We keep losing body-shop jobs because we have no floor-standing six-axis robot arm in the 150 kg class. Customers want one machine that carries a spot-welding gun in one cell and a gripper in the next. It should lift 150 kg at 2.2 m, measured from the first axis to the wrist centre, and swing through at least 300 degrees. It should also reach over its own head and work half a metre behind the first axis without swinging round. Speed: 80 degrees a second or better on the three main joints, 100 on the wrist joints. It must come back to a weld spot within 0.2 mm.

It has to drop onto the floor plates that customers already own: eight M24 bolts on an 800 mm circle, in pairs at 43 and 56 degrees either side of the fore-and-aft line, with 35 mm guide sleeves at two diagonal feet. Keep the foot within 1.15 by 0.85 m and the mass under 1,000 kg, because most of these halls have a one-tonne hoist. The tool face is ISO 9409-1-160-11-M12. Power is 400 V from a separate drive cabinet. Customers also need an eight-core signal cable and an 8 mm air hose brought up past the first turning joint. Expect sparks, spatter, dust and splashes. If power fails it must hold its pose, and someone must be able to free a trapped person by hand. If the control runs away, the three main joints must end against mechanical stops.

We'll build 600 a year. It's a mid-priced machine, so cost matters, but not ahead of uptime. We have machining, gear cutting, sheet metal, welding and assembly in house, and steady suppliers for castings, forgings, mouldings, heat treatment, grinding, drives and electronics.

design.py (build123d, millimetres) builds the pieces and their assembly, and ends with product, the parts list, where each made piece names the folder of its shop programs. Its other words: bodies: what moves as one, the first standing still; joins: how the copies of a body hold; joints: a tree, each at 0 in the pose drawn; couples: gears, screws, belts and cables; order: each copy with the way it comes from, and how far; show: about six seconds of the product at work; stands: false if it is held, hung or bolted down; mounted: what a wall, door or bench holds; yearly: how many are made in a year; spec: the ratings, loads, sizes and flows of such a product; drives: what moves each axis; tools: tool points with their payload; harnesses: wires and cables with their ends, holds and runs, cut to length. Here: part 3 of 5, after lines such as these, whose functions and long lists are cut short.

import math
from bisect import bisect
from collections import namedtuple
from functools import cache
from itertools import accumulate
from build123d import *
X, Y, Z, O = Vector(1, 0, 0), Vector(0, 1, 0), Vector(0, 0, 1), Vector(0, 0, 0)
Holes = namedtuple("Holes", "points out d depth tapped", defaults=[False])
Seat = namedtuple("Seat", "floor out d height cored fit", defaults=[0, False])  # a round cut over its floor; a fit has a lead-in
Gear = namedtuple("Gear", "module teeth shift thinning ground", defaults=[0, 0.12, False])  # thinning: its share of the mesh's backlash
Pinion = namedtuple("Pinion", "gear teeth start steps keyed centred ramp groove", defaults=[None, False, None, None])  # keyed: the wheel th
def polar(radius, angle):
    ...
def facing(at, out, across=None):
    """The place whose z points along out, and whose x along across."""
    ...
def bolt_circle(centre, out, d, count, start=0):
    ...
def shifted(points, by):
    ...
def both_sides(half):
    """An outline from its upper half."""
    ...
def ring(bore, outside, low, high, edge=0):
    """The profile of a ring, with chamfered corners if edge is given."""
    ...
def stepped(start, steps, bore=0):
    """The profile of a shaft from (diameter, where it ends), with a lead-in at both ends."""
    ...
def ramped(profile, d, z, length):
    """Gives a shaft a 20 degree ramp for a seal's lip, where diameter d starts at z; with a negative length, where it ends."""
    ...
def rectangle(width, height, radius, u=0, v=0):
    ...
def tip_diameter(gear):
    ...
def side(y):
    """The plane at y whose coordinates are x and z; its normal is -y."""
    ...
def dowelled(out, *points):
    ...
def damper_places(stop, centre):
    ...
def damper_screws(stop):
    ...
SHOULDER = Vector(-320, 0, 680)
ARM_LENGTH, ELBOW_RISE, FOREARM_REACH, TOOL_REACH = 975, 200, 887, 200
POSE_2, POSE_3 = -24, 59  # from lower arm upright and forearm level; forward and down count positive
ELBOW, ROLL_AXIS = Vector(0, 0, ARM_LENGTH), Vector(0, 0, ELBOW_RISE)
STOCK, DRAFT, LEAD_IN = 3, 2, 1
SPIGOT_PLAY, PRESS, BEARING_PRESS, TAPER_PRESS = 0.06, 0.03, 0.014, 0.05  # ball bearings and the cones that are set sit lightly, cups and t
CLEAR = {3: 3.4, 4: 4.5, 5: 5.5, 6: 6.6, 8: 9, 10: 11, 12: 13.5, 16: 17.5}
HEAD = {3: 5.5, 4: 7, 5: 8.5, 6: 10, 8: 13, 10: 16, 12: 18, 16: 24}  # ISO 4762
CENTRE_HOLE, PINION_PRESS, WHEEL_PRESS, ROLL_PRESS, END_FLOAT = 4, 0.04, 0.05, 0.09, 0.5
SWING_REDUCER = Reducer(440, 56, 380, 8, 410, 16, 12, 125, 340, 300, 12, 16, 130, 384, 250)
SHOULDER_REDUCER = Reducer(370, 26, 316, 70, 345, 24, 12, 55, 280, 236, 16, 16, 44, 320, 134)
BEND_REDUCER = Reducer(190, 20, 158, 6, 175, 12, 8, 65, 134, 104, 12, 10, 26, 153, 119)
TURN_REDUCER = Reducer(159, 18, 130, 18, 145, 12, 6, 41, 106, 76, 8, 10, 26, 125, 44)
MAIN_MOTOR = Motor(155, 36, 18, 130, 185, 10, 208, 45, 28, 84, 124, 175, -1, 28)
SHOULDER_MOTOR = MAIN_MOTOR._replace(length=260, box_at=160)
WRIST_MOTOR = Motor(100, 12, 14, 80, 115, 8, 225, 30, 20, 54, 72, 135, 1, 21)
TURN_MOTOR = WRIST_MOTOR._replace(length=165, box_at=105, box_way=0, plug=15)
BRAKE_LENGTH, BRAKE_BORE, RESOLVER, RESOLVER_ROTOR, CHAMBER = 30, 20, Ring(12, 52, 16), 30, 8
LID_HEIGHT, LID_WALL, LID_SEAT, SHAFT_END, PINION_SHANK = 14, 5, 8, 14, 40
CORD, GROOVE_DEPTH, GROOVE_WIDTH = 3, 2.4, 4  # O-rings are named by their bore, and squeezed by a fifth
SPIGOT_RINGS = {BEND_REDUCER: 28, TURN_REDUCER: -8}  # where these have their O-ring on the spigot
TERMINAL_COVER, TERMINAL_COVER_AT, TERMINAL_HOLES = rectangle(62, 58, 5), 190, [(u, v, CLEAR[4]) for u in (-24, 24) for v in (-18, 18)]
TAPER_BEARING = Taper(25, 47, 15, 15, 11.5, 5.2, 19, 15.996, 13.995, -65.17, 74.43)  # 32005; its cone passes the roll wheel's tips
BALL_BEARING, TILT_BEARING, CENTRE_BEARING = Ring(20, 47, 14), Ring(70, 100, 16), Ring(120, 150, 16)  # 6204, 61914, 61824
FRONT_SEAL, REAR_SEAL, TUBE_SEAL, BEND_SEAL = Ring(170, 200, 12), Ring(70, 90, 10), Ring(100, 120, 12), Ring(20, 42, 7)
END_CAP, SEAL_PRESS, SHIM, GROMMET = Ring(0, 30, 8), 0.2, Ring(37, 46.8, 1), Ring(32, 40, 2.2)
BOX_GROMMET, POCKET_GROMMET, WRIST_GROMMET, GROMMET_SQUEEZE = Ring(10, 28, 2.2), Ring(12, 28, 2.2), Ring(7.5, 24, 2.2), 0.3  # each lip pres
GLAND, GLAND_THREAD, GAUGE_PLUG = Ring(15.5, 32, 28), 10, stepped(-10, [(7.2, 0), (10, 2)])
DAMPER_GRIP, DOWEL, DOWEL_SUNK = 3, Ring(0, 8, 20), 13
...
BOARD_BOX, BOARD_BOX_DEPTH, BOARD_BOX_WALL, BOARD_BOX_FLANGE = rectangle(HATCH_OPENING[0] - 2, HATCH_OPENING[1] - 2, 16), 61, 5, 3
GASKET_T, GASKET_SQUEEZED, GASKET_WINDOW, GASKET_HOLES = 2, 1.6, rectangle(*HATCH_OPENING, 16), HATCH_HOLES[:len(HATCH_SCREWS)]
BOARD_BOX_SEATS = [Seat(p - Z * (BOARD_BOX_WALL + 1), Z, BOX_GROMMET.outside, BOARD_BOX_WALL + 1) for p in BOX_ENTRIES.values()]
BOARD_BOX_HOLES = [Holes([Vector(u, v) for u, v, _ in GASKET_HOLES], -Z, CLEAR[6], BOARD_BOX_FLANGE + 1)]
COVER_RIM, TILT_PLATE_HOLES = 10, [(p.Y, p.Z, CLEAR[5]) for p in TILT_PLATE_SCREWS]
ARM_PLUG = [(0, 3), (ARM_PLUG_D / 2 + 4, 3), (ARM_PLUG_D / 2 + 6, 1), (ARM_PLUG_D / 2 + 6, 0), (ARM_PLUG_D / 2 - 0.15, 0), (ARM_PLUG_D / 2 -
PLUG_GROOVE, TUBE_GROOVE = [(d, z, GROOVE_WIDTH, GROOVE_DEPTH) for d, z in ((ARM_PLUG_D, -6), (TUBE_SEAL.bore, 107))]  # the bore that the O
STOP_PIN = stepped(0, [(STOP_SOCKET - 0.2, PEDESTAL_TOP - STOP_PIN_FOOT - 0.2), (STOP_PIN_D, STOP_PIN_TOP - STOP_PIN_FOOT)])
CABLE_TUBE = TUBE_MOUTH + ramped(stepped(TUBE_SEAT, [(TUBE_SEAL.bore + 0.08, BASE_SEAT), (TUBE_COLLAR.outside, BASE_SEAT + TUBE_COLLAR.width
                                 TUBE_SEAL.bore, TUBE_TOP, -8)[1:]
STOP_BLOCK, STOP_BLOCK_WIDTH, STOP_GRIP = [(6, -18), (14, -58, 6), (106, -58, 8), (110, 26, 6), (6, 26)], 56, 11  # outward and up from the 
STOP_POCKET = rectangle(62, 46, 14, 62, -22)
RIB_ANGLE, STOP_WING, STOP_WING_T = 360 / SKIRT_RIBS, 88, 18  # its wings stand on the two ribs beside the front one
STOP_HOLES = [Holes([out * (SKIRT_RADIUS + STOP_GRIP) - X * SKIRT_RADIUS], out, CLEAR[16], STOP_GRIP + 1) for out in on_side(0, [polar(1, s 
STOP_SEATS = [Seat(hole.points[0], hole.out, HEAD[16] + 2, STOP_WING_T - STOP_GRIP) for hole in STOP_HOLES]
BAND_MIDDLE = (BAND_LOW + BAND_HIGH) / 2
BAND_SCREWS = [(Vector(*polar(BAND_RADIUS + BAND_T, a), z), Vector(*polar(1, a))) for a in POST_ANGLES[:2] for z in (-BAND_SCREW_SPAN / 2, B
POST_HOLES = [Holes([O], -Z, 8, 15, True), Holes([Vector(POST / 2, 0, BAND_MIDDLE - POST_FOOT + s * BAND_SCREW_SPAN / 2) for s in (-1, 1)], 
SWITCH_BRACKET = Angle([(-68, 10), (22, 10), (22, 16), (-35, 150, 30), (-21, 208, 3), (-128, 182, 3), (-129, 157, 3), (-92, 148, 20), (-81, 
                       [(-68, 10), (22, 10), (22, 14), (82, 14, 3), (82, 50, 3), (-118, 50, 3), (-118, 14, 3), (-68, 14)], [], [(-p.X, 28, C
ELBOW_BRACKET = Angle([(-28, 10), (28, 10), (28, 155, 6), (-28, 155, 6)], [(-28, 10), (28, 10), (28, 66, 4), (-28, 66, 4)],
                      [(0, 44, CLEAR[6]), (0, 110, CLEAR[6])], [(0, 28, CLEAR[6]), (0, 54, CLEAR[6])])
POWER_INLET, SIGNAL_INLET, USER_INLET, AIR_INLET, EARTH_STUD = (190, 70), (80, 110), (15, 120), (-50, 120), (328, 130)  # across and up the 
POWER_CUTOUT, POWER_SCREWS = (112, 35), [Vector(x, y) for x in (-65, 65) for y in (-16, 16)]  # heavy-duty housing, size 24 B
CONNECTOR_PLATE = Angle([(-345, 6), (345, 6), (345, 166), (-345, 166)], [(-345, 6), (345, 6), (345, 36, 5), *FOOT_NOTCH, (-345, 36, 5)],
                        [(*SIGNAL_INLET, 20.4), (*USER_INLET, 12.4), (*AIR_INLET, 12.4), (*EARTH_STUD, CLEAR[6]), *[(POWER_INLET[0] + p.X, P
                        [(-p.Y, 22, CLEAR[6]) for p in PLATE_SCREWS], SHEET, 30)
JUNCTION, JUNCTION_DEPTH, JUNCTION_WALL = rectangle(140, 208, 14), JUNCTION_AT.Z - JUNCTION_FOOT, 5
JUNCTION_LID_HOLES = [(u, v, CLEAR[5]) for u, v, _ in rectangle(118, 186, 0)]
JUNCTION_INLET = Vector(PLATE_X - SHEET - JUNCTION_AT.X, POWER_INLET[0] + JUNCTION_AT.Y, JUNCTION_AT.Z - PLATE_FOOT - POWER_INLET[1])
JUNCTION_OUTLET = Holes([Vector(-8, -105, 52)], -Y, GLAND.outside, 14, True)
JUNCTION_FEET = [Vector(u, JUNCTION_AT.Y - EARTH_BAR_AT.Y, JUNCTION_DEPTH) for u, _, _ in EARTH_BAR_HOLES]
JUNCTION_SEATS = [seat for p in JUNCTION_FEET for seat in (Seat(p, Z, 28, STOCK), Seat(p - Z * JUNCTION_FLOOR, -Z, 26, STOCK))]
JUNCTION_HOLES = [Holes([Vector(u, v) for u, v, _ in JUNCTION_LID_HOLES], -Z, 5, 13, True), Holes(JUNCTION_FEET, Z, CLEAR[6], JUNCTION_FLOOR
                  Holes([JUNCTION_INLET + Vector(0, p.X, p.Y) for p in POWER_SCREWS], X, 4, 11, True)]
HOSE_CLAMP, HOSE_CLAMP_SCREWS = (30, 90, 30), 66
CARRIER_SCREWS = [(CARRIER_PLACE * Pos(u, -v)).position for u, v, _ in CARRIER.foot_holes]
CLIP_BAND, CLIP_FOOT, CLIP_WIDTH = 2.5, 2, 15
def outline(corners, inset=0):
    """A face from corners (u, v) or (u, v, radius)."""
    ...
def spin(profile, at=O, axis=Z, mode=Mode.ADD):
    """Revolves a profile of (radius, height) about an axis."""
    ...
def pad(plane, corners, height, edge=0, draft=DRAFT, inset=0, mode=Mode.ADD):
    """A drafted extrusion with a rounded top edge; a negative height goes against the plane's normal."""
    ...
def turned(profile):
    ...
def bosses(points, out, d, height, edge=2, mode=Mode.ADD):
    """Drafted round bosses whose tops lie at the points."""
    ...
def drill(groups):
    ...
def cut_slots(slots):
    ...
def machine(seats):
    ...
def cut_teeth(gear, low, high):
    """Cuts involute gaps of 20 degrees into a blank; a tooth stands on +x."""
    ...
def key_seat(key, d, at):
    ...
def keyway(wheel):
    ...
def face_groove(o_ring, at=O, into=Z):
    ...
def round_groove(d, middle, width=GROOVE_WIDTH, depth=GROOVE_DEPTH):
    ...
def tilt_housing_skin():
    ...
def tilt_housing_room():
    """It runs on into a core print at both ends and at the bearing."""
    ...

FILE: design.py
def make_tilt_housing():
    with BuildPart() as housing:
        add(tilt_housing_skin())
        add(tilt_housing_room(), mode=Mode.SUBTRACT)
        machine(TILT_SEATS)
        cut_slots([TILT_SLOT])
        drill([*TILT_HOLES, TILT_GAUGE_HOLE])
    return housing.part


# ======== Covers

@cache
def gear_cover_casting():
    with BuildPart() as room:
        loft([Plane.YZ.offset(x) * outline(GEAR_CASE, inset) for x, inset in COVER_ROOM], ruled=True)
        pad(Plane.YZ.offset(COVER_BACK), NOTCH, NOTCH_FLOOR - 7 - COVER_BACK, inset=-8, mode=Mode.SUBTRACT)
        bosses([ROLL_AXIS + X * (CASE_SPLIT - 12)], -X, 102, 28, mode=Mode.SUBTRACT)
        bosses([HOUSING_CLIPS[3].screw - X * 18], -X, 18, 24, mode=Mode.SUBTRACT)
        bosses([FIRST_AXIS + X * (COVER_BOSS - STOCK)], -X, 62, 50, mode=Mode.SUBTRACT)
        bosses([SECOND_AXIS + X * (COVER_BOSS - STOCK)], -X, 84, 50, mode=Mode.SUBTRACT)
        bosses(shifted(NOTCH_SCREWS, X * -20), -X, 16, 20, mode=Mode.SUBTRACT)
        bosses(shifted(CASE_SCREWS + CASE_DOWELS, X * -14), -X, 20, 70, mode=Mode.SUBTRACT)
    with BuildPart() as cover:
        loft([Plane.YZ.offset(x) * outline(GEAR_CASE, inset) for x, inset in COVER_RISE], ruled=True)
        bosses(shifted(CASE_SCREWS, X * (CASE_GRIP + 2)), X, 21, CASE_GRIP + 2 + STOCK)
        pad(Plane.YZ.offset(CASE_SPLIT - STOCK), GATE_PAD, 10)
        add(room.part, mode=Mode.SUBTRACT)
        pad(Plane.YZ.offset(COVER_BACK + 2), NOTCH, NOTCH_FLOOR - COVER_BACK - 2, inset=-2, mode=Mode.SUBTRACT)
        bosses([ROLL_AXIS + X * (CASE_SPLIT - 8)], -X, 74, 26, mode=Mode.SUBTRACT)
        bosses([HOUSING_CLIPS[3].screw], X, 18, 6, 1)
    return cover.part


def make_gear_cover():
    with BuildPart() as cover:
        add(gear_cover_casting())
        split(bisect_by=Plane.YZ.offset(CASE_SPLIT), keep=Keep.TOP)
        machine(COVER_SEATS)
        cut_slots([COVER_SLOT])
        drill([*COVER_HOLES, COVER_DOWEL_HOLE])
    return cover.part


@cache
def panel_cover_casting():
    with BuildPart() as cover:
        pad(side(PANEL_FACE + STOCK), PANEL_FOOT, PANEL_FLANGE + STOCK, 3)
        loft([side(PANEL_FACE - 2) * outline(PANEL_SKIRT), side(PANEL_TOP) * outline(PANEL_CROWN)])
        fillet(cover.edges().group_by(Axis.Y)[0], 5)
        loft([side(PANEL_FACE + STOCK + 1) * outline(PANEL_SKIRT, PANEL_WALL), side(PANEL_TOP + PANEL_WALL) * outline(PANEL_CROWN, PANEL_WALL)], mode=Mode.SUBTRACT)
        bosses(BRAKE_BOARD_SCREWS, Y, 8, BRAKE_BOARD_Y - PANEL_TOP - 2, 0.5)
    return cover.part


def make_panel_cover():
    with BuildPart() as cover:
        add(panel_cover_casting())
        split(bisect_by=side(PANEL_FACE), keep=Keep.TOP)
        drill(PANEL_HOLES)
    return cover.part


@cache
def wrist_cover_casting():
    with BuildPart() as room:
        pad(Plane.XY.offset(-STOCK - 1), CHEEK, WRIST_COVER_DEPTH - 1, 7, inset=6)
        bosses([Vector(x, z, -8) for x, z in CHEEK_SCREWS], -Z, 25, 44, mode=Mode.SUBTRACT)
    with BuildPart() as cover:
        pad(Plane.XY.offset(-STOCK), CHEEK, WRIST_COVER_DEPTH + STOCK, 14)
        for x, z in CHEEK_SCREWS:
            pad(Plane((x, z, WRIST_COVER_DEPTH + 1), (x - min(max(x, 0), DRIVE_X), z, 0)), SCREW_RECESS, WRIST_COVER_GRIP + 1 - WRIST_COVER_DEPTH, mode=Mode.SUBTRACT)
        add(room.part, mode=Mode.SUBTRACT)
    return cover.part


def make_wrist_cover():
    with BuildPart() as cover:
        add(wrist_cover_casting())
        split(bisect_by=Plane.XY, keep=Keep.TOP)
        machine(WRIST_COVER_SEATS)
        drill(WRIST_COVER_HOLES)
    return cover.part


@cache
def board_box_casting():
    with BuildPart() as box:
        pad(Plane.XY.offset(-STOCK), HATCH, BOARD_BOX_FLANGE + STOCK)
        pad(Plane.XY.offset(-STOCK), BOARD_BOX, BOARD_BOX_DEPTH + STOCK, 8)
        pad(Plane.XY.offset(-STOCK), BOARD_BOX, BOARD_BOX_DEPTH + STOCK - BOARD_BOX_WALL, 3, inset=BOARD_BOX_WALL, mode=Mode.SUBTRACT)
    return box.part


def make_board_box():
    with BuildPart() as box:
        add(board_box_casting())
        split(bisect_by=Plane.XY, keep=Keep.TOP)
        machine(BOARD_BOX_SEATS)
        drill(BOARD_BOX_HOLES)
    return box.part


@cache
def junction_box_casting():
    rim, height, outlet = Plane.XY.offset(-STOCK), JUNCTION_DEPTH + STOCK - 2, JUNCTION_OUTLET.points[0]
    with BuildPart() as room:
        pad(rim, JUNCTION, height - JUNCTION_WALL, 3, inset=JUNCTION_WALL)
        bosses([Vector(u, v, -8) for u, v, _ in JUNCTION_LID_HOLES], -Z, 16, height + 8, mode=Mode.SUBTRACT)
        bosses(shifted(JUNCTION_FEET, Z * -(JUNCTION_FLOOR + STOCK)), -Z, 20, 10, mode=Mode.SUBTRACT)
    with BuildPart() as box:
        pad(rim, JUNCTION, height, 8)
        pad(rim, rectangle(24, 154, 4, JUNCTION_INLET.X - 9, JUNCTION_INLET.Y), JUNCTION_INLET.Z + 28, 1, draft=1)
        pad(rim, rectangle(54, 26, 4, outlet.X, outlet.Y + 10), outlet.Z + 27, 1, draft=1)
        bosses(shifted(JUNCTION_FEET, Z * STOCK), Z, 22, 8)
        add(room.part, mode=Mode.SUBTRACT)
    return box.part


def make_junction_box():
    with BuildPart() as box:
        add(junction_box_casting())
        split(bisect_by=Plane.XY, keep=Keep.TOP)
        split(bisect_by=Plane.YZ.offset(JUNCTION_INLET.X), keep=Keep.BOTTOM)
        split(bisect_by=side(JUNCTION_OUTLET.points[0].Y), keep=Keep.BOTTOM)
        pad(Plane(facing(JUNCTION_INLET, X)), rectangle(*POWER_CUTOUT, 5), -12, draft=0, mode=Mode.SUBTRACT)
        machine(JUNCTION_SEATS)
        drill([*JUNCTION_HOLES, JUNCTION_OUTLET])
    return box.part


def motor_section(motor):
    a, b = motor.square / 2 - 1, motor.circle / math.sqrt(2) - motor.square / 2 - 1.3 * motor.bolt
    return both_sides([(-a, b, 8), (-b, a, 8), (b, a, 8), (a, b, 8)])


def lid_screws(motor, z):
    return bolt_circle(Z * z, Z, motor.brake_d + 14, 4, 22.5)


def lid_seats(motor):
    return [Seat(p, Z, 10, LID_HEIGHT - LID_SEAT) for p in lid_screws(motor, LID_SEAT)]


def lid_holes(motor):
    return [Holes(lid_screws(motor, LID_SEAT), Z, CLEAR[5], LID_SEAT + 1)]


def lid_casting(motor):
    with BuildPart() as room:
        pad(Plane.XY.offset(-STOCK), motor_section(motor), LID_HEIGHT + STOCK - LID_WALL, 2, inset=LID_WALL)
        bosses(lid_screws(motor, -6), -Z, 18, 20, mode=Mode.SUBTRACT)
    with BuildPart() as lid:
        pad(Plane.XY.offset(-STOCK), motor_section(motor), LID_HEIGHT + STOCK, 3)
        add(room.part, mode=Mode.SUBTRACT)
    return lid.part


def make_motor_lid(motor):
    with BuildPart() as lid:
        add(lid_casting(motor))
        split(bisect_by=Plane.XY, keep=Keep.TOP)
        machine(lid_seats(motor))
        drill(lid_holes(motor))
    return lid.part


# ======== Sheet pieces

def plate(corners, holes, thickness=SHEET):
    with BuildPart() as part:
        extrude(outline(corners), thickness)
        drill([Holes([Vector(u, v, thickness)], Z, d, thickness) for u, v, d in holes])
    return part.part


def make_hub_cover(circle):
    with BuildPart() as cover:
        spin(ring(0, circle + 2 * COVER_RIM, 0, SHEET))
        with Locations(Z * SHEET), PolarLocations(circle / 2, 6):
            Hole(CLEAR[6] / 2)
    return cover.part


def make_hatch():
    return plate(HATCH, HATCH_HOLES)


def make_gasket(rim, holes, window):
    with BuildPart() as gasket:
        add(plate(rim, holes, GASKET_T))
        extrude(outline(window), GASKET_T, mode=Mode.SUBTRACT)
    return gasket.part


def make_bearing_keeper():
    return plate(KEEPER, KEEPER_HOLES, KEEPER_T)


def make_tilt_plate():
    return plate(TILT_BOX, TILT_PLATE_HOLES)


def make_junction_lid():
    return plate(JUNCTION, JUNCTION_LID_HOLES)


def make_notch_cover():
    return plate(NOTCH_COVER, NOTCH_COVER_HOLES)


def make_terminal_cover():
    return plate(TERMINAL_COVER, TERMINAL_HOLES)


def make_button_guard():
    return plate(GUARD, GUARD_HOLES)


def make_button_membrane():
    """A sheet with a hollow cap over each button."""
    with BuildPart() as membrane:
        add(plate(GUARD, GUARD_SCREW_HOLES, MEMBRANE_T))
        for u, v, _ in BUTTON_HOLES:
            spin(ring(0, BUTTON_CAP.outside, 0, BUTTON_CAP.width), Vector(u, v, 0))
            spin(ring(0, BUTTON_CAP.bore, -1, BUTTON_CAP.width - MEMBRANE_T), Vector(u, v, 0), mode=Mode.SUBTRACT)
    return membrane.part


def make_brake_board():
    return plate([c[:2] for c in rectangle(*BRAKE_BOARD, 0)], [(u, v, 3.2) for u, v in BRAKE_BOARD_HOLES], BOARD_T)


def make_measurement_board():
    return plate([c[:2] for c in rectangle(*MEASURE_BOARD, 0)], [(u, v, 3.2) for u, v in MEASURE_BOARD_HOLES], BOARD_T)


def make_angle(angle):
    """A leg and a foot, bent square at a radius of one thickness."""
    start, end, t = angle.leg[0][0], angle.leg[1][0], angle.t
    with BuildPart() as part:
        add(Plane.XZ.location * plate(angle.leg, angle.leg_holes, t))
        add(Pos(0, 0, t) * Rot(180, 0, 0) * plate(angle.foot, angle.foot_holes, t))
        revolve(Plane.XY.offset(2 * t) * outline([(start, 0), (end, 0), (end, -t), (start, -t)]), Axis((0, -2 * t, 2 * t), -X), 90)
        if angle.lip:
            top = angle.leg[-1][1]
            revolve(Plane.XY.offset(top) * outline([(start, 0), (end, 0), (end, -t), (start, -t)]), Axis((0, t, top), -X), 90)
            add(Pos(0, t, top + t) * plate([(start, 0), (end, 0), (end, angle.lip, 5), (start, angle.lip, 5)], [], t))
    return part.part


def make_connector_plate():
    with BuildPart() as part:
        add(make_angle(CONNECTOR_PLATE))
        extrude(Plane.XZ * outline(rectangle(*POWER_CUTOUT, 3, *POWER_INLET)), SHEET, mode=Mode.SUBTRACT)
    return part.part


def make_band():
    with BuildPart() as band:
        profile = ring(2 * BAND_RADIUS, 2 * (BAND_RADIUS + BAND_T), BAND_LOW - BAND_MIDDLE, BAND_HIGH - BAND_MIDDLE)
        revolve(Rot(0, 0, BAND_FROM) * (Plane.XZ * outline(profile)), Axis.Z, BAND_TO - BAND_FROM)
        drill([Holes([p], out, CLEAR[5], BAND_T + 1) for p, out in BAND_SCREWS])
    return band.part


# ======== Turned and milled pieces

def make_turned(profile, holes=(), seats=()):
    with BuildPart() as part:
        spin(profile)
        if seats:
            machine(seats)
        drill(holes)
    return part.part


def make_cable_tube():
    with BuildPart() as tube:
        spin(CABLE_TUBE)
        round_groove(*TUBE_GROOVE)
    return tube.part


def make_stop_pin():
    return turned(STOP_PIN)


def make_arm_plug():
    with BuildPart() as plug:
        spin(ARM_PLUG)
        round_groove(*PLUG_GROOVE)
    return plug.part


def make_motor_flange():
    with BuildPart() as flange:
        spin(ADAPTER_PROFILE)
        drill([*ADAPTER_HOLES, *ADAPTER_PORTS, ADAPTER_MARK])
        drill(ADAPTER_OIL_WAYS)
    return flange.part


def make_pivot():
    return make_turned(PIVOT_PROFILE, PIVOT_HOLES, PIVOT_SEATS)


def make_idler_pin():
    return make_turned(IDLER_PIN, IDLER_PIN_HOLES)


def make_tool_disc():
    with BuildPart() as disc:
        add(make_turned(DISC_PROFILE, [*DISC_HOLES, TOOL_DOWEL_HOLE, DISC_MARK], DISC_SEATS))
        cut_slots([DISC_SLOT])
    return disc.part


def make_hollow_shaft():
    with BuildPart() as shaft:
        spin(HOLLOW_PROFILE)
        key_seat(ROLL_KEY, ROLL_HUB.bore, sum(ROLL_HUB.hub) / 2)
        drill([*HOLLOW_HOLES, HOLLOW_DOWEL_HOLE])
    return shaft.part


def wheel_profile(wheel):
    (low, high), (start, end), tip, hub, bore = wheel.teeth, wheel.hub, tip_diameter(wheel.gear) / 2, wheel.hub_d / 2, wheel.bore / 2
    below, above = [(hub, start), (hub, low)] * (start < low), [(hub, high), (hub, end)] * (end > high)
    return [(bore + LEAD_IN, start), *below, *ring(0, 2 * tip, low, high, 0.5)[:4], *above, (bore + LEAD_IN, end), (bore, end - LEAD_IN), (bore, start + LEAD_IN)]


def make_wheel(wheel):
    with BuildPart() as part:
        spin(wheel_profile(wheel))
        cut_teeth(wheel.gear, *wheel.teeth)
        keyway(wheel)
        drill(wheel.holes)
    return part.part


def make_idler():
    with BuildPart() as idler:
        spin(IDLER_PROFILE)
        spin(IDLER_GROOVE, mode=Mode.SUBTRACT)
        cut_teeth(IDLER, GEAR_PLANE, GEAR_PLANE + GEAR_WIDTH)
    return idler.part


def pinion_profile(pinion):
    profile = stepped(pinion.start, pinion.steps)
    return ramped(profile, *pinion.ramp) if pinion.ramp else profile


def make_pinion(pinion):
    with BuildPart() as part:
        spin(pinion_profile(pinion))
        cut_teeth(pinion.gear, *pinion.teeth)
        if pinion.groove:
            round_groove(*pinion.groove)
        if pinion.centred:
            spin([(0, 0), (CENTRE_HOLE * math.tan(math.radians(30)), 0), (0, CENTRE_HOLE)], Z * pinion.start, mode=Mode.SUBTRACT)
        if wheel := pinion.keyed:
            key_seat(wheel.key, wheel.bore, sum(wheel.hub) / 2)
    return part.part


def over_rib(height, z):
    """The x of a wing's face that lies this high over its rib."""
    return (SKIRT_RADIUS + height) / math.cos(math.radians(RIB_ANGLE)) - SKIRT_RADIUS - z * math.tan(math.radians(RIB_ANGLE))


def stop_saddle():
    """What is milled away under the wings, in x and z."""
    return both_sides([(-56, 110, 12), (over_rib(0, 110), 110, 12), (over_rib(0, 24), 24, 12)])


def stop_block_casting():
    with BuildPart() as block:
        for s in (-1, 1):
            pad(Plane.XY, STOP_BLOCK, s * STOP_BLOCK_WIDTH / 2, 3)
            loft([Plane.XY.offset(s * z) * outline([(slim - 16, slim - 22), (over_rib(STOP_WING_T, z), slim - 22, 3), (over_rib(STOP_WING_T, z), 28 - slim, 3), (slim - 16, 28 - slim)])
                  for z, slim in ((0, 0), (STOP_WING, 2))])
            pad(Plane.XY.offset(s * (STOP_BLOCK_WIDTH / 2 + 1)), STOP_POCKET, -6 * s, 2, mode=Mode.SUBTRACT)
    return block.part


def make_stop_block():
    with BuildPart() as block:
        add(stop_block_casting())
        extrude(side(30) * outline(stop_saddle()), 54, mode=Mode.SUBTRACT)
        machine(STOP_SEATS)
        drill(STOP_HOLES)
    return block.part


def make_band_post():
    with BuildPart() as post:
        Box(POST, POST, POST_TOP - POST_FOOT, align=(Align.CENTER, Align.CENTER, Align.MIN))
        drill(POST_HOLES)
    return post.part


# ======== Bought units and standard parts

def brake_floor(motor):
    return motor.length - CHAMBER - RESOLVER.width - BRAKE_LENGTH


def motor_sockets(motor):
    """The mouths of the power and the resolver socket, and the way their plugs come out."""
    if not motor.box_way:
        return [Vector(motor.square / 2 + 12, s * 10, motor.box_at) for s in (-1, 1)], X
    return [Vector((motor.square + motor.plug) / 2 + 2, s * (motor.plug / 2 + 2.5), motor.box_at + 20 * motor.box_way) for s in (-1, 1)], Z * motor.box_way


def terminal_face(motor):
    return facing(Vector(0, motor.square / 2 - 1, TERMINAL_COVER_AT), Y)


def terminal_screws(motor):
    return [(terminal_face(motor) * Pos(u, v)).position for u, v, _ in TERMINAL_HOLES if motor == WRIST_MOTOR]


def motor_ring(motor):
    return motor.spigot + 4

def make_motor_stator(motor):
    """The flange's face lies on z = 0, the shaft points to -z."""
    mouths, out = motor_sockets(motor)
    with BuildPart() as stator:
        extrude(outline(rectangle(motor.square, motor.square, 13)), motor.flange)
        extrude(outline(rectangle(motor.square - 2, motor.square - 2, motor.corner)), motor.length)
        with BuildSketch(Plane.XY.offset(motor.flange)), PolarLocations(motor.circle / 2 + 15, 4, 45):
            SlotCenterToCenter(30, HEAD[motor.bolt] + 3)
        extrude(amount=motor.length, mode=Mode.SUBTRACT)
        with BuildSketch(Plane.YZ), Locations((0, motor.box_at)):
            RectangleRounded(2 * motor.plug + 10, 28, 4)
        extrude(amount=motor.square / 2 + (motor.plug + 4 if motor.box_way else 6))
        bosses(mouths, out, motor.plug - 1, 8, 0.5)
        face_groove(motor_ring(motor))
        spin(ring(0, motor.spigot - SPIGOT_PLAY, -4, 1, 0.5))
        back, air = brake_floor(motor), motor.rotor / 2 + 1
        spin([(0, -5), (motor.shaft / 2 + 0.05, -5), (motor.shaft / 2 + 0.05, 24), (air, 24), (air, back - 12), (BRAKE_BORE / 2 + 0.05, back - 12), (BRAKE_BORE / 2 + 0.05, back),
              (motor.brake_d / 2, back), (motor.brake_d / 2, motor.length), (0, motor.length)], mode=Mode.SUBTRACT)
        drill([Holes(bolt_circle(O, Z, motor.circle, 4, 45), -Z, CLEAR[motor.bolt], motor.flange), Holes(lid_screws(motor, motor.length), Z, 5, 11, True),
               Holes(terminal_screws(motor), Y, 4, 9, True), Holes(CARRIER_SCREWS * (motor == TURN_MOTOR), X, 4, 9, True)])
    return stator.part


def make_motor_rotor(motor):
    back = brake_floor(motor)
    with BuildPart() as rotor:
        spin(stepped(-SHAFT_END, [(motor.shaft, 24.2), (motor.rotor, back - 12.2), (BRAKE_BORE + PRESS, back + BRAKE_LENGTH), (RESOLVER.bore + PRESS, back + BRAKE_LENGTH + RESOLVER.width + 2)]))
        spin(ring(0, motor.socket, -SHAFT_END, PINION_SHANK - SHAFT_END + 2), mode=Mode.SUBTRACT)
    return rotor.part


def make_brake_magnet(motor):
    r, disc = (motor.brake_d + 2 * PRESS) / 2, 0.4 * motor.brake_d
    return turned([(17, 0), (r, 0), (r, BRAKE_LENGTH), (31, BRAKE_LENGTH), (31, BRAKE_LENGTH + RESOLVER.width), (RESOLVER.outside / 2, BRAKE_LENGTH + RESOLVER.width),
                   (RESOLVER.outside / 2, BRAKE_LENGTH), (17, BRAKE_LENGTH), (17, 10), (disc + 1, 10), (disc + 1, 4), (17, 4)])


def make_brake_disc(motor):
    disc = 0.4 * motor.brake_d
    return turned([(BRAKE_BORE / 2, 1), (16, 1), (16, 4.15), (disc, 4.15), (disc, 9.85), (16, 9.85), (16, 20), (BRAKE_BORE / 2, 20)])


def case_bolts(reducer, z=0):
    return bolt_circle(Z * z, Z, reducer.circle, reducer.bolts, 180 / reducer.bolts)


def output_bolts(reducer, z):
    return bolt_circle(Z * z, Z, reducer.output_circle, reducer.output_bolts, 180 / reducer.output_bolts)


def make_reducer_case(reducer):
    """The flange's seat lies on z = 0, the output faces +z."""
    with BuildPart() as case:
        spin(ring(0, reducer.flange_d, 0, reducer.flange, 1))
        spin(ring(0, reducer.spigot_d - SPIGOT_PLAY, -reducer.inside, reducer.reach - 12, 1))
        if reducer in SPIGOT_RINGS:
            round_groove(reducer.spigot_d, SPIGOT_RINGS[reducer])
        else:
            face_groove(reducer.case_ring)
        if reducer == SWING_REDUCER:
            drill([SWING_DRAIN])
        spin(ring(0, reducer.output_d + 0.1, -reducer.inside, reducer.reach), mode=Mode.SUBTRACT)
        spin(ring(0, reducer.output_d + 10, 1.9, reducer.reach - 19.9), mode=Mode.SUBTRACT)
        drill([Holes(case_bolts(reducer), -Z, CLEAR[reducer.bolt], reducer.flange)])
    return case.part


def make_reducer_output(reducer):
    with BuildPart() as output:
        spin(ring(reducer.bore, reducer.output_d - SPIGOT_PLAY, -reducer.inside, reducer.reach, 1))
        spin(ring(reducer.output_d - 10, reducer.output_d + 9, 2, reducer.reach - 20))
        face_groove(reducer.output_ring, Z * reducer.reach, -Z)
        drill([dowelled(Z, Vector(reducer.output_circle / 2, 0, reducer.reach)).tight])
        if reducer == SWING_REDUCER:
            spin(ring(TUBE_SEAL.bore + 2, reducer.bore + 4, reducer.reach - 14, reducer.reach - TUBE_COLLAR.width - 0.2))
        if reducer in (SWING_REDUCER, BEND_REDUCER):
            spin(ring(0, reducer.bore + 8, 9.9, 25.1), mode=Mode.SUBTRACT)  # the bearing of its input
        if reducer == BEND_REDUCER:
            drill([Holes(output_bolts(reducer, reducer.reach), Z, CLEAR[reducer.output_bolt], reducer.reach)])
            machine([Seat(p, -Z, 18, BEND_HEAD_SEAT + reducer.inside) for p in output_bolts(reducer, BEND_HEAD_SEAT)])
        else:
            drill([Holes(output_bolts(reducer, reducer.reach), Z, reducer.output_bolt, 2 * reducer.output_bolt, True)])
    return output.part


def make_input_gear(reducer, motor, gap):
    """From the motor's flange, which stands that gap from the reducer's seat."""
    gear, start = Gear(2, reducer.bore // 2 - 3, 0.4), gap - reducer.inside + 2
    return make_pinion(Pinion(gear, (start, start + 20), SHAFT_END - PINION_SHANK, [(motor.socket + PINION_PRESS, SHAFT_END), (max(reducer.bore - 10, motor.socket + 3), start), (tip_diameter(gear), start + 20)]))


def make_centre_gear():
    (low, high), journal = CENTRE_TEETH, BEARING_BOSS - BASE_SEAT
    with BuildPart() as gear:
        spin(stepped(80, [(SWING_REDUCER.bore - 0.1, high), (CENTRE_BEARING.bore + 7, journal), (CENTRE_BEARING.bore + BEARING_PRESS, journal + CENTRE_BEARING.width)], CENTRE_BORE))
        spin(ring(CENTRE_BORE, SWING_REDUCER.bore + 7, SWING_REDUCER.reach - 25, SWING_REDUCER.reach - 10))
        spin(ring(CENTRE_BORE, tip_diameter(CENTRE_GEAR), low, high))
        cut_teeth(CENTRE_GEAR, low, high)
    return gear.part


def make_bend_input():
    with BuildPart() as shaft:
        spin(stepped(TILT_FACE + 10, [(BEND_REDUCER.bore - 0.1, BEND_FLANGE_AT.Y - 25), (BEND_REDUCER.bore + 7, BEND_FLANGE_AT.Y - 10),
                                      (BEND_REDUCER.bore - 0.1, GEAR_PLANE), (BEND_HUB.bore + PRESS, BEND_HUB.hub[1])]))
        key_seat(BEND_KEY, BEND_HUB.bore, sum(BEND_HUB.hub) / 2)
    return shaft.part


def make_angle_gearbox():
    """The motor's flange lies on z = 0, the nose points to +z, the hollow output to +x."""
    centre = GEARBOX_SEAT + GEARBOX_FLANGE - DRIVE_X
    with BuildPart() as box:
        extrude(outline(rectangle(WRIST_MOTOR.square, WRIST_MOTOR.square, 13)), GEARBOX_FLANGE)
        spin(ring(0, GEARBOX_D - SPIGOT_PLAY, 1, GEARBOX_FLANGE + 10, 0.5))
        spin([(0, 1), (41, 1), (41, centre + 30, 18), (0, centre + 30)])
        spin([(0, 0), (WRIST_MOTOR.spigot / 2, 0), (WRIST_MOTOR.spigot / 2, 5), (16, 5), (16, SHAFT_END + 2), (15, SHAFT_END + 2), (15, centre - 14), (0, centre - 14)], mode=Mode.SUBTRACT)
        spin(ring(0, 28, 7.8, 45), Z * centre, X, Mode.SUBTRACT)
        drill([Holes(bolt_circle(O, Z, WRIST_MOTOR.circle, 4, 45), -Z, CLEAR[8], GEARBOX_FLANGE)])
    return box.part


def make_angle_gearbox_input():
    return turned(stepped(SHAFT_END - PINION_SHANK, [(WRIST_MOTOR.socket + PINION_PRESS, SHAFT_END), (29.9, 52.8)]))


def make_angle_gearbox_output():
    with BuildPart() as sleeve:
        spin(ring(GEARBOX_BORE, GEARBOX_HUB.hub_d, 8, GEARBOX_HUB.hub[1]))
        keyway(GEARBOX_HUB)
    return sleeve.part


def make_resolver_stator():
    return turned(ring(RESOLVER_ROTOR + 0.2, RESOLVER.outside + PRESS, 0, RESOLVER.width))


def make_resolver_rotor():
    return turned(ring(RESOLVER.bore, RESOLVER_ROTOR, 0, RESOLVER.width))


def make_washer(washer):
    return turned(ring(washer.bore, washer.outside, 0, washer.width))


def make_circlip():
    eyes = [polar(CIRCLIP.outside / 2 - 0.5, s * 16) for s in (-1, 1)]
    with BuildPart() as circlip:
        with BuildSketch():
            Circle(CIRCLIP.outside / 2)
            with Locations(*eyes):
                Circle(2)
                Circle(1, mode=Mode.SUBTRACT)
            Circle(CIRCLIP.bore / 2, mode=Mode.SUBTRACT)
            Rectangle(CIRCLIP.outside, 2, align=(Align.MIN, Align.CENTER), mode=Mode.SUBTRACT)
        extrude(amount=CIRCLIP.width)
    return circlip.part


def make_bore_circlip():
    eyes = [polar(BORE_CIRCLIP.bore / 2 + 1, s * 20) for s in (-1, 1)]
    with BuildPart() as circlip:
        with BuildSketch():
            Circle(BORE_CIRCLIP.outside / 2)
            Circle(BORE_CIRCLIP.bore / 2, mode=Mode.SUBTRACT)
            Rectangle(BORE_CIRCLIP.outside, math.dist(*eyes), align=(Align.MIN, Align.CENTER), mode=Mode.SUBTRACT)
            with Locations(*eyes):
                Circle(BORE_CIRCLIP_EYE.outside / 2)
                Circle(BORE_CIRCLIP_EYE.bore / 2, mode=Mode.SUBTRACT)
        extrude(amount=BORE_CIRCLIP.width)
    return circlip.part


def make_dowel():
    return turned(ring(0, DOWEL.outside + BEARING_PRESS, 0, DOWEL.width, 0.5))


def make_damper(stop):
    length, width, height = stop.damper
    with BuildPart() as damper:
        add(plate(rectangle(length, width, 4), [(p.X, p.Y, CLEAR[6]) for p in damper_screws(stop)], height))
        machine([Seat(p + Z * DAMPER_GRIP, Z, HEAD[6] + 1, height - DAMPER_GRIP) for p in damper_screws(stop)])
    return damper.part


def make_service_plug():
    r, catch = SERVICE_HOLE / 2, -PANEL_WALL - 0.5
    with BuildPart() as plug:
        spin([(0, 0), (r - 1.1, 0), (r - 1.1, catch - 4), (r - 0.5, catch - 4), (r + 0.5, catch), (r - 0.1, catch), (r - 0.1, 0), (r + 2.5, 0), (r + 2.5, 3, 1), (0, 3)])
        with Locations(Z * -0.5), PolarLocations(r, 6):
            Box(4, 1.5, 12, align=(Align.CENTER, Align.CENTER, Align.MAX), mode=Mode.SUBTRACT)
    return plug.part


def make_ball_ring(bearing, outer):
    part = bearing.bore + 0.32 * (bearing.outside - bearing.bore)
    return turned(ring(part + 0.1, bearing.outside, 0, bearing.width, 0.5) if outer else ring(bearing.bore, part, 0, bearing.width, 0.5))


def make_taper_ring(bearing, outer):
    """The outer ring's back lies on z = 0; the inner ring carries the rollers and their cage."""
    bore, outside, width, cone, cup, roller, rollers, angle, lean, apex, reach = bearing
    tan = lambda degrees: math.tan(math.radians(degrees))
    if outer:
        return turned([(0.04 - apex * tan(angle), 0), (outside / 2, 0, 0.08 * cup), (outside / 2, cup), (0.04 + (cup - apex) * tan(angle), cup)])
    low, high, long = width - 0.87 * cone, width - 0.19 * cone, 0.68 * cone
    small, large = [(z - apex) * tan(2 * lean - angle) + 0.05 for z in (low, high)]
    cage, flare, middle = (bore + outside) / 4 + 0.2 * roller, 0.41 * cone * tan(lean), (low + high) / 2
    with BuildPart() as part:
        spin([(cage + s * flare - t * roller, middle + s * 0.41 * cone) for s, t in ((-1, 0), (1, 0), (1, 0.12), (-1, 0.12))])
        with Locations(*[Rot(0, 0, 360 * k / rollers) * Pos(0, 0, apex) * Rot(0, lean, 0) * Pos(0, 0, reach) for k in range(rollers)]):
            Cone((reach - long / 2) * tan(angle - lean), (reach + long / 2) * tan(angle - lean), long)
        spin([(bore / 2, width - cone), (small + 0.12 * roller, width - cone), (small + 0.12 * roller, low), (small, low), (large, high),
              (large + 0.35 * roller, high), (large + 0.35 * roller, width), (bore / 2, width, 0.08 * cone)])
    return part.part


def make_seal(seal):
    """The air side lies on z = 0."""
    a, b, w = seal.bore / 2, (seal.outside + SEAL_PRESS) / 2, seal.width
    return turned([(a + 2, 0), (b, 0), (b, w), (b - 2, w), (b - 2, 2.5), (a + 4, 2.5), (a + 4, w - 1), (a + 2, w - 1), (a, 0.7 * w), (a + 2, 0.3 * w)])


def make_o_ring(bore):
    with BuildPart() as part:
        Torus((bore + CORD) / 2, CORD / 2)
    return part.part


def make_end_cap():
    with BuildPart() as cap:
        spin(ring(0, END_CAP.outside + SEAL_PRESS, 0, END_CAP.width, 0.5))
        spin(ring(0, END_CAP.outside - 4, 0, END_CAP.width - 2), mode=Mode.SUBTRACT)
    return cap.part


def make_grommet(size, wall, lip=2):
    with BuildPart() as grommet:
        spin(ring(size.bore, size.outside + 2 * lip, -wall - size.width, size.width, 1))
        spin(ring(size.outside, size.outside + 10, GROMMET_SQUEEZE - wall, -GROMMET_SQUEEZE), mode=Mode.SUBTRACT)
    return grommet.part


def make_key(key):
    with BuildPart() as part:
        with BuildSketch(Plane.YZ):
            SlotOverall(key.length - 0.2, key.width + PRESS, rotation=90)
        extrude(amount=key.height)
    return part.part


def make_lock_nut():
    with BuildPart() as nut:
        spin(ring(*LOCK_NUT[:2], 0, LOCK_NUT.width, 1.5))
        with PolarLocations(LOCK_NUT.outside / 2, 4):
            Box(7, 8, 3 * LOCK_NUT.width, mode=Mode.SUBTRACT)
    return nut.part


def hexagon(flats, low, high, mode=Mode.ADD):
    extrude(Plane.XY.offset(low) * outline([polar(flats / math.sqrt(3), 60 * k) for k in range(6)]), high - low, mode=mode)


@cache
def make_screw(size, length):
    with BuildPart() as screw:
        spin([(0, -length), (size / 2 - 0.6, -length), (size / 2, 0.6 - length), (size / 2, 0), (HEAD[size] / 2, 0), (HEAD[size] / 2, 0.9 * size), (0.44 * HEAD[size], size), (0, size)])
        hexagon({3: 2.5, 4: 3, 5: 4, 6: 5, 8: 6, 10: 8, 12: 10, 16: 14}[size], 0.45 * size, size, Mode.SUBTRACT)
    return screw.part


def make_oil_plug():
    with BuildPart() as plug:
        spin(stepped(-14, [(20, 0), (25, 4)]))
        hexagon(10, -3.5, 4, Mode.SUBTRACT)
    return plug.part


def make_taper_plug():
    with BuildPart() as plug:
        spin(stepped(-10, [(14, 0)]))
        hexagon(7, -5, 0, Mode.SUBTRACT)
    return plug.part


def make_insert_nut(thread, flats, height):
    with BuildPart() as nut:
        add(make_nut(thread, flats, height))
        spin(ring(thread, flats - 0.6, height, height + 1.8))
    return nut.part


def make_nut(thread, flats, height):
    with BuildPart() as nut:
        hexagon(flats, 0, height)
        spin(ring(0, thread, 0, height), mode=Mode.SUBTRACT)
    return nut.part


def make_bulkhead(thread, flats, bore=0):
    """A round panel socket or hose fitting; its thread points to -z."""
    with BuildPart() as part:
        spin(stepped(-12, [(thread, 0), (flats - 2, 18)], bore))
        add(make_nut(thread, flats, 6))
    return part.part


def make_cable_gland():
    with BuildPart() as gland:
        spin(stepped(-GLAND_THREAD, [(GLAND.outside, 0), (GLAND.outside - 1, GLAND.width)]))
        for low, high in ((0, 6), (11, 23)):
            hexagon(36, low, high)
        spin(ring(0, GLAND.bore, -GLAND_THREAD, GLAND.width), mode=Mode.SUBTRACT)
    return gland.part


def make_power_socket():
    with BuildPart() as socket:
        add(plate(rectangle(140, 44, 4), [(p.X, p.Y, CLEAR[4]) for p in POWER_SCREWS], 5))
        pad(Plane.XY.offset(-12), rectangle(POWER_CUTOUT[0] - 2, POWER_CUTOUT[1] - 2, 4), 14, draft=0)
        pad(Plane.XY, rectangle(120, 43, 5), 29, 1, draft=0)
        pad(Plane.XY.offset(14), rectangle(110, 34, 3), 16, draft=0, mode=Mode.SUBTRACT)
    return socket.part


def make_earth_bar():
    length, width, height = EARTH_BAR
    terminals = [X * EARTH_PITCH * k for k in range(-4, 5)]
    with BuildPart() as bar:
        add(plate(rectangle(length, width, 1), EARTH_BAR_HOLES, height))
        bosses(shifted(terminals, Z * (height + 4)), Z, 6, 5, 1)
        drill([Holes(shifted(terminals, Vector(0, width / 2, height / 2)), Y, 5.5, width)])
    return bar.part


def clip_loop(d):
    """The middle of a loop clamp's loop, from its screw."""
    return Vector(d / 2 + 9, 0, d / 2 + CLIP_BAND)


def make_clip(d):
    loop = clip_loop(d)
    with BuildPart() as clip:
        with BuildSketch(Plane.XZ):
            with Locations((-7, 0)):
                Rectangle(loop.X + 7, CLIP_FOOT, align=Align.MIN)
            with Locations((loop.X, loop.Z)):
                Circle(loop.Z - 0.1)
                Circle(d / 2, mode=Mode.SUBTRACT)
        extrude(amount=CLIP_WIDTH / 2, both=True)
        Cylinder(CLEAR[6] / 2, 3 * CLIP_FOOT, mode=Mode.SUBTRACT)
    return clip.part


def make_hose_clamp():
    width, length, height = HOSE_CLAMP
    with BuildPart() as clamp:
        add(plate(rectangle(width, length, 4), [(0, s * HOSE_CLAMP_SCREWS / 2, CLEAR[6]) for s in (-1, 1)], height))
        with Locations(*[(0, s * 13, height / 2) for s in (-1, 1)]):
            Cylinder(10, width, rotation=(0, 90, 0), mode=Mode.SUBTRACT)
    return clamp.part


def make_button():
    with BuildPart() as button:
        Box(10, 10, 6, align=(Align.CENTER, Align.CENTER, Align.MIN))
        spin(ring(0, 7, 5, BRAKE_BOARD_Y - PANEL_TOP + 2, 0.5))
    return button.part


def make_battery():
    with BuildPart() as battery:
        pad(Plane.XY, rectangle(*BATTERY[:2], 4), BATTERY[2], 3, draft=0)
        drill([Holes([X * -20, X * 20], -Z, 3, 6, True)])
    return battery.part


# ======== Where each copy sits, in the order of assembly
# Earthing screws are set dry, on bare faces. The others are set in thread locker, and in thread sealant where they pass into an oil room; the gear cover,
# the wrist covers, the motor flange, the angle gearbox, the junction box, the board box and the panel cover are bedded in flange sealant. None of these is a piece here

WORLD = Location()
LOWER = Pos(SHOULDER) * Rot(0, -POSE_2, 0)
UPPER = LOWER * Pos(ELBOW) * Rot(0, -POSE_3, 0)
ROLL = UPPER * Pos(ROLL_AXIS)
WRIST = ROLL * Pos(X * -FOREARM_REACH)
FRAMES = {"base": WORLD, "frame": WORLD, "lower arm": LOWER, "arm housing": UPPER, "forearm": ROLL, "tilt": WRIST, "tool": WRIST}
PLACES, BODIES, JOINS, SPINDLES, HOLDS = {}, {"base": []}, [], [], {}


def spot(frame, p):
    return [round(v, 3) for v in (frame * Pos(Vector(p))).position]


def way(frame, v):
    return [round(v, 6) for v in (frame * Pos(Vector(v).normalized())).position - frame.position]


def fit(name, body, *places, on=None, by="press"):
    """Gives copies of a piece their places, their body and their join."""
    known = PLACES.setdefault(name, [])
    copies = [f"{name}-{len(known) + k + 1}" for k in range(len(places))]
    known += places
    BODIES.setdefault(body, []).extend(copies)
    JOINS.extend([copy, on, by] for copy in copies if on)
    return copies


def put(copies, frame=None, toward=None, travel=60):
    return {"put": copies, "from": way(frame, toward), "travel": travel} if frame else {"put": copies}


def round_a_corner(step, frame, *moves):
    return {"put": step["put"], "path": [[move.length * v for v in way(frame, move)] for move in moves]}


def built_aside(name, steps, frame, toward, travel):
    return [{"group": name, "steps": steps}, put(["@" + name], frame, toward, travel)]


def screws(size, length, body, frame, points, out, grip=0, travel=2):
    return put(fit(f"Screw M{size}x{length}", body, *[frame * facing(p + out * grip, out) for p in points]), frame, out, length + travel)


def nuts(size, body, frame, points, out, grip=0):
    return put(fit(f"Nut M{size}", body, *[frame * facing(p + out * grip, out) for p in points]), frame, out, 15)


def o_ring(bore, body, place, z, toward, travel=20, on=None):
    return put(fit(f"O-ring {bore}", body, place * Pos(Z * z), on=on), place, toward, travel)


def output_ring(reducer, body, place):
    return o_ring(reducer.output_ring, body, place, reducer.reach - GROOVE_DEPTH / 2, Z)


def taper_plugs(body, frame, ports):
    return [put(fit("Taper plug", body, frame * facing(port.points[0], port.out)), frame, port.out, 14) for port in ports]


def dowels(body, frame, joint, on):
    out = joint.tight.out
    return put(fit("Dowel", body, *[frame * facing(p - out * DOWEL_SUNK, out) for p in joint.tight.points], on=on), frame, out, 20)


def spindle(name, on, place):
    SPINDLES.append({"name": name, "type": "hinge", "on": on, "moves": name, "at": spot(place, O), "axis": way(place, Z)})


def tooth_way(gear, at, mate, mate_at, mate_way, axis):
    """Where a tooth of this gear points when one of its mate points along mate_way."""
    line = (at - mate_at).normalized()
    turn = math.degrees(math.atan2(line.cross(mate_way).dot(axis), line.dot(mate_way)))
    return (-line).rotate(Axis(O, axis), (180 - turn * mate.teeth) / gear.teeth)


def bearing(name, place, inner_body, shaft, outer_body, housing):
    return fit(f"{name} inner ring", inner_body, place, on=shaft) + fit(f"{name} outer ring", outer_body, place, on=housing)


def key(name, body, place, wheel, shaft):
    return put(fit(name, body, place * Pos(wheel.bore / 2 - wheel.key.sunk, 0, sum(wheel.hub) / 2), on=shaft), place, X, 20)


def clip(name, body, frame, at):
    place = frame * facing(at.screw, at.out, at.toward)
    copies = fit(f"Cable clip {at.d}", body, place)
    HOLDS[name] = {"by": copies[0], "at": spot(place, clip_loop(at.d)), "along": way(place, Y)}
    return [put(copies, frame, at.out, 20), screws(6, 12, body, frame, [at.screw], at.out, CLIP_FOOT)]


def motor_unit(axis, kind, motor, body, place, lid, pinion):
    """A motor with its lid, and with its pinion, which goes into the shaft deep-frozen."""
    size, turning, back = "Main" if motor.square == MAIN_MOTOR.square else "Wrist", f"motor {axis}", place * Pos(Z * brake_floor(motor))
    spindle(turning, body, place)
    MOTOR_PLACES[axis] = (motor, place, f"{kind} motor stator-{len(PLACES.get(f'{kind} motor stator', [])) + 1}")
    stator, rotor = fit(f"{kind} motor stator", body, place) + fit(f"{kind} motor rotor", turning, place)
    brake = fit(f"{size} brake magnet", body, back, on=stator) + fit(f"{size} brake disc", turning, back, on=rotor)
    return [put([stator, rotor]), put(fit(pinion[0], turning, pinion[1], on=rotor), place, -Z, 40), put(brake, place, Z, 70),
            put(fit("Resolver stator", body, back * Pos(Z * BRAKE_LENGTH), on=brake[0]) + fit("Resolver rotor", turning, back * Pos(Z * BRAKE_LENGTH), on=rotor), place, Z, 40),
            put(fit(lid, body, place * Pos(Z * motor.length)), place, Z, 20), screws(5, 16, body, place, lid_screws(motor, motor.length), Z, LID_SEAT),
            *([put(fit("Terminal cover", body, place * terminal_face(motor)), place, Y, 20), screws(4, 10, body, place, terminal_screws(motor), Y, SHEET)] if terminal_screws(motor) else []),
            o_ring(motor_ring(motor), body, place, GROOVE_DEPTH / 2, -Z, 150)]


def motor_on(axis, kind, motor, body, place, lid, pinion):
    length = 25 if motor == TURN_MOTOR else 30
    return [*built_aside(f"motor {axis}", motor_unit(axis, kind, motor, body, place, lid, pinion), place, Z, 145 if motor.bolt == 10 else 72),
            screws(motor.bolt, length, body, place, bolt_circle(O, Z, motor.circle, 4, 45), Z, motor.flange, 190)]


def arm_reducer(name, reducer, place, carrier, driven):
    """The reducer of axis 2 or 3."""
    return [o_ring(reducer.case_ring, carrier, place, GROOVE_DEPTH / 2, Z),
            put(fit(f"{name} reducer case", carrier, place) + fit(f"{name} reducer output", driven, Location(place.position, (LOWER * facing(O, Y)).orientation)), place, Z, 220),
            screws(12, 45, carrier, place, case_bolts(reducer), Z, reducer.flange), output_ring(reducer, driven, place)]


def hub_cover(name, at, circle):
    return [put(fit(name, "lower arm", LOWER * facing(at, Y)), LOWER, Y, 20), screws(6, 12, "lower arm", LOWER, bolt_circle(at, Y, circle, 6), Y, SHEET)]


def dampers(name, body, stop, centre):
    places = [FRAMES[body] * place for place in damper_places(stop, centre)]
    return [step for place in places for step in (put(fit(name, body, place), place, Z, 20), screws(6, 12, body, place, damper_screws(stop), Z, DAMPER_GRIP))]


MOTOR_PLACES = {}
PLATE = facing(Vector(PLATE_X, 0, PLATE_FOOT), Z, -Y)
INLETS = [PLATE * facing(Vector(u, 0, v), Y) for u, v in (POWER_INLET, SIGNAL_INLET, USER_INLET, AIR_INLET, EARTH_STUD)]
BEHIND_PLATE = Pos(Z * -SHEET) * Rot(180, 0, 0)
JUNCTION_PLACE = facing(JUNCTION_AT, -Z)
GLAND_PLACE = JUNCTION_PLACE * facing(JUNCTION_OUTLET.points[0], JUNCTION_OUTLET.out)
SWING, STOP_PLACE = facing(Z * FRAME_SOLE, -Z), facing(Vector(-SKIRT_RADIUS, 0, SKIRT_HOLE_Z), Y, -X)
PLUG_PLACE = LOWER * facing(ARM_PLUG_AT, -Y)
CENTRE_WAY = tooth_way(CENTRE_GEAR, O, SWING_PINION, Y * SWING_MOTOR_AT.Y, Y, Z)
SHOULDER_MOTOR_PLACE, ELBOW_MOTOR_PLACE = facing(SHOULDER_MOTOR_AT, -Y, -Z), UPPER * facing(ELBOW_MOTOR_AT, -Y, -X)
SECOND_WAY = tooth_way(SECOND_PINION, SECOND_AXIS, ROLL_WHEEL, ROLL_AXIS, Z, X)
FIRST_WAY = tooth_way(FIRST_PINION, FIRST_AXIS, SECOND_WHEEL, SECOND_AXIS, SECOND_WAY, X)
ROLL_WAY = tooth_way(ROLL_PINION, ROLL_MOTOR_AXIS, FIRST_WHEEL, FIRST_AXIS, FIRST_WAY, X)
HOLLOW, FIRST, SECOND = UPPER * facing(ROLL_AXIS, X, Z), UPPER * facing(FIRST_AXIS, X, FIRST_WAY), UPPER * facing(SECOND_AXIS, X, SECOND_WAY)
IDLER_WAY = tooth_way(IDLER, X * IDLER_X, BEND_WHEEL, O, X, Y)
BEND, IDLE = WRIST * facing(O, Y), WRIST * facing(X * IDLER_X, Y, IDLER_WAY)
DRIVE = WRIST * facing(X * DRIVE_X, Y, tooth_way(BEND_PINION, X * DRIVE_X, IDLER, X * IDLER_X, IDLER_WAY, Y))
BEND_MOTOR_AT = X * (GEARBOX_SEAT + GEARBOX_FLANGE)
GEARBOX, BEND_UNIT, PIVOT = WRIST * facing(BEND_MOTOR_AT, -X, Y), WRIST * facing(BEND_FLANGE_AT, -Y), WRIST * facing(Y * CABLE_CHEEK, Y)
ADAPTER_PLACE, TURN_UNIT, TURN_MOTOR_PLACE = WRIST * facing(X * TILT_FRONT, -X), WRIST * facing(TURN_SEAT, -X), WRIST * facing(TURN_MOTOR_AT, X, -Y)
DISC = TURN_UNIT * Pos(Z * TURN_REDUCER.reach)
BOARD_BOX_PLACE = facing(HATCH_AT + Y * BOARD_BOX_FLANGE, -Y)
HATCH_PLACE = BOARD_BOX_PLACE * Pos(Z * -(GASKET_SQUEEZED + SHEET))
STANDOFFS = [Vector(MEASURE_BOARD_AT[0] + u, MEASURE_BOARD_AT[1] + v, 0) for u, v in MEASURE_BOARD_HOLES]
BRAKE_BOARD_PLACE = facing(BRAKE_BOARD_AT, Y, BUTTON_ROW)
ELBOW_BRACKET_PLACE = UPPER * facing(ELBOW_BRACKET_SCREWS[0] - X * ELBOW_BRACKET.foot_holes[0][1], -Z, -Y)
CLAMP_SCREWS = [Y * s * HOSE_CLAMP_SCREWS / 2 for s in (-1, 1)]
HOSE_CLAMP_PLACE = ELBOW_BRACKET_PLACE * facing(Vector(0, -ELBOW_BRACKET.t, ELBOW_BRACKET.leg_holes[0][1] + HOSE_CLAMP_SCREWS / 2), -Y)


def up(place, z, turned_over=False):
    return place * Pos(Z * z) * Rot(180 * turned_over, 0, 0)


BASE_STEPS = [
    put(fit("Base", "base", WORLD)),
    *built_aside("cable tube", [put(fit("Cable tube", "base", WORLD, on="Base-1")), o_ring(95, "base", WORLD, TUBE_GROOVE[1], -Z)], WORLD, Z, 40),
    put(fit("Stop pin", "base", Pos(STOP_RADIUS, 0, STOP_PIN_FOOT)), WORLD, Z, 70),
    put(fit("Large washer", "base", Pos(STOP_KEEPER)), WORLD, Z, 20), screws(6, 12, "base", WORLD, [STOP_KEEPER], Z, LARGE_WASHER.width),
    put(fit("Band post", "base", *[Pos(p) * Rot(0, 0, a) for p, a in zip(POSTS, POST_ANGLES)]), WORLD, Z, 20), screws(8, 35, "base", WORLD, POSTS, -Z, POST_GRIP),
    *built_aside("connector plate", [
        put(fit("Connector plate", "base", PLATE)),
        put(fit("Power socket", "base", INLETS[0]) + fit("Signal socket", "base", INLETS[1]) + fit("User socket", "base", INLETS[2]) + fit("Air fitting", "base", INLETS[3]), WORLD, X, 30),
        put(fit("Socket nut M20", "base", INLETS[1] * BEHIND_PLATE) + fit("Socket nut M12", "base", INLETS[2] * BEHIND_PLATE, INLETS[3] * BEHIND_PLATE), WORLD, -X, 20),
        EARTH_SCREW := screws(6, 12, "base", INLETS[4] * BEHIND_PLATE, [O], Z), nuts(6, "base", INLETS[4], [O], Z),
        put(fit("Junction box", "base", JUNCTION_PLACE), WORLD, -X, 50), screws(4, 16, "base", INLETS[0], POWER_SCREWS, Z, 5),
        put(fit("Cable gland", "base", GLAND_PLACE), WORLD, Y, 15)], WORLD, Z, 220),
    screws(6, 16, "base", WORLD, PLATE_SCREWS, Z, SHEET),
    put(fit("Earth bar", "base", Pos(EARTH_BAR_AT)), WORLD, Z, 20), screws(6, 30, "base", WORLD, EARTH_BAR_SCREWS, Z, JUNCTION_FLOOR + EARTH_BAR[2]),
    BASE_EARTH_SCREW := screws(6, 12, "base", WORLD, [BASE_EARTH], Z),
    *clip("tray", "base", WORLD, TRAY_CLIP), *clip("base", "base", WORLD, BASE_CLIP), *clip("plinth", "base", WORLD, PLINTH_CLIP)]

FRAME_STEPS = [
    *built_aside("frame", [
        put(fit("Frame", "frame", WORLD)),
        put(fit("Tube seal", "frame", up(WORLD, SEAL_BOSS + TUBE_SEAL.width, True), on="Frame-1"), WORLD, -Z, 130),
        o_ring(SWING_REDUCER.case_ring, "frame", SWING, GROOVE_DEPTH / 2, Z),
        *built_aside("swing reducer", [  # a split anvil backs the centre gear's wheel while its bearing is pressed on
            put(fit("Swing reducer case", "frame", SWING) + fit("Swing reducer hub", "base", SWING) + fit("Swing centre gear", "centre gear", facing(Z * BASE_SEAT, Z, CENTRE_WAY))),
            put(bearing("Centre bearing", up(WORLD, BEARING_BOSS), "centre gear", "Swing centre gear-1", "frame", "Frame-1"), WORLD, Z, 30)], WORLD, -Z, 130),
        screws(12, 80, "frame", SWING, case_bolts(SWING_REDUCER), Z, SWING_REDUCER.flange),
        *taper_plugs("frame", SWING, [SWING_DRAIN]), output_ring(SWING_REDUCER, "base", SWING), dowels("base", WORLD, SWING_JOINT, "Swing reducer hub-1")], WORLD, Z, 280),
    put(fit("Washer M16", "base", *[facing(p, -Z) for p in HUB_SCREWS]), WORLD, -Z, 90), screws(16, 60, "base", WORLD, HUB_SCREWS, -Z, HUB_WASHER.width),
    put(fit("Band", "base", up(WORLD, BAND_MIDDLE)), WORLD, Vector(*polar(1, 255)), 40),
    put(fit("Band", "base", up(WORLD, BAND_MIDDLE, True)), WORLD, Vector(*polar(1, 105)), 40),
    *[screws(5, 12, "base", up(WORLD, BAND_MIDDLE, over), [p for p, _ in BAND_SCREWS[k:k + 2]], BAND_SCREWS[k][1]) for over in (False, True) for k in (0, 2)],
    put(fit("Switch bracket", "base", Pos(0, BRACKET_SCREWS[0].Y - SWITCH_BRACKET.foot_holes[0][1], SIDE_PAD_TOP) * Rot(0, 0, 180)), WORLD, Z, 20), screws(8, 16, "base", WORLD, BRACKET_SCREWS, Z, SWITCH_BRACKET.t),
    put(fit("Stop block", "frame", STOP_PLACE), WORLD, -X, 30),
    *[screws(16, 35, "frame", STOP_PLACE, hole.points, hole.out) for hole in STOP_HOLES],
    *motor_on(1, "Main", MAIN_MOTOR, "frame", facing(SWING_MOTOR_AT, Z, -X), "Main motor lid", ("Swing pinion", facing(SWING_MOTOR_AT, -Z, Y))),
    put(fit("Oil plug", "frame", *[facing(p, out) for p, out in FRAME_PLUGS]), WORLD, -Y, 20), *taper_plugs("frame", WORLD, FRAME_PORTS),
    put(fit("Grommet", "frame", facing(MOTOR_EXIT, -Y), on="Frame-1", by="snap"), WORLD, -Y, 20),
    put(fit("Parking socket", "frame", facing(MEDIA_OUTLETS[0], X)) + fit("Blanking fitting", "frame", facing(MEDIA_OUTLETS[1], X)), WORLD, X, 20),
    *clip("tower", "frame", WORLD, TOWER_CLIP), *clip("media", "frame", WORLD, MEDIA_CLIP), *clip("frame", "frame", WORLD, FRAME_CLIP), *dampers("Damper", "frame", SHOULDER_STOP, SHOULDER)]
LOWER_ARM_STEPS = [
    *arm_reducer("Shoulder", SHOULDER_REDUCER, facing(SHOULDER_SEAT, Y), "frame", "lower arm"),
    *motor_on(2, "Shoulder", SHOULDER_MOTOR, "frame", SHOULDER_MOTOR_PLACE, "Shoulder motor lid", ("Shoulder input gear", up(SHOULDER_MOTOR_PLACE, 0, True))),
    dowels("lower arm", LOWER, LOW_JOINT, "Shoulder reducer output-1"), put(fit("Lower arm", "lower arm", LOWER), LOWER, Y, 80), screws(16, 50, "lower arm", LOWER, LOW_SCREWS, Y),
    *hub_cover("Shoulder cover", *HUB_COVERS[0]),
    *built_aside("arm plug", [put(fit("Arm plug", "lower arm", PLUG_PLACE)), o_ring(67, "lower arm", PLUG_PLACE, PLUG_GROOVE[1], -Z, on="Arm plug-1")], LOWER, -Y, 20),
    *clip("arm back", "lower arm", LOWER, ARM_CLIPS[0]), *clip("arm front", "lower arm", LOWER, ARM_CLIPS[1]),
    ARM_EARTH_SCREW := screws(6, 12, "lower arm", LOWER, [ARM_EARTH], Y)]
FRONT_CONE, FRONT_CUP = bearing("Taper bearing", up(SECOND, SECOND_CUP), "second shaft", "Second shaft-1", "arm housing", "Arm housing-1")
BACK_CONE, BACK_CUP = bearing("Taper bearing", up(SECOND, COVER_BOSS + TAPER_BEARING.width, True), "second shaft", "Second shaft-1", "arm housing", "Gear cover-1")
UPPER_ARM_STEPS = [
    put(fit("Arm housing", "arm housing", UPPER)),
    put(bearing("Front bearing", up(HOLLOW, FRONT_SHOULDER, True), "forearm", "Hollow shaft-1", "arm housing", "Arm housing-1"), UPPER, -X, 90),
    put(fit("Front seal", "arm housing", up(HOLLOW, NOSE + 1), on="Arm housing-1"), UPPER, -X, 30),
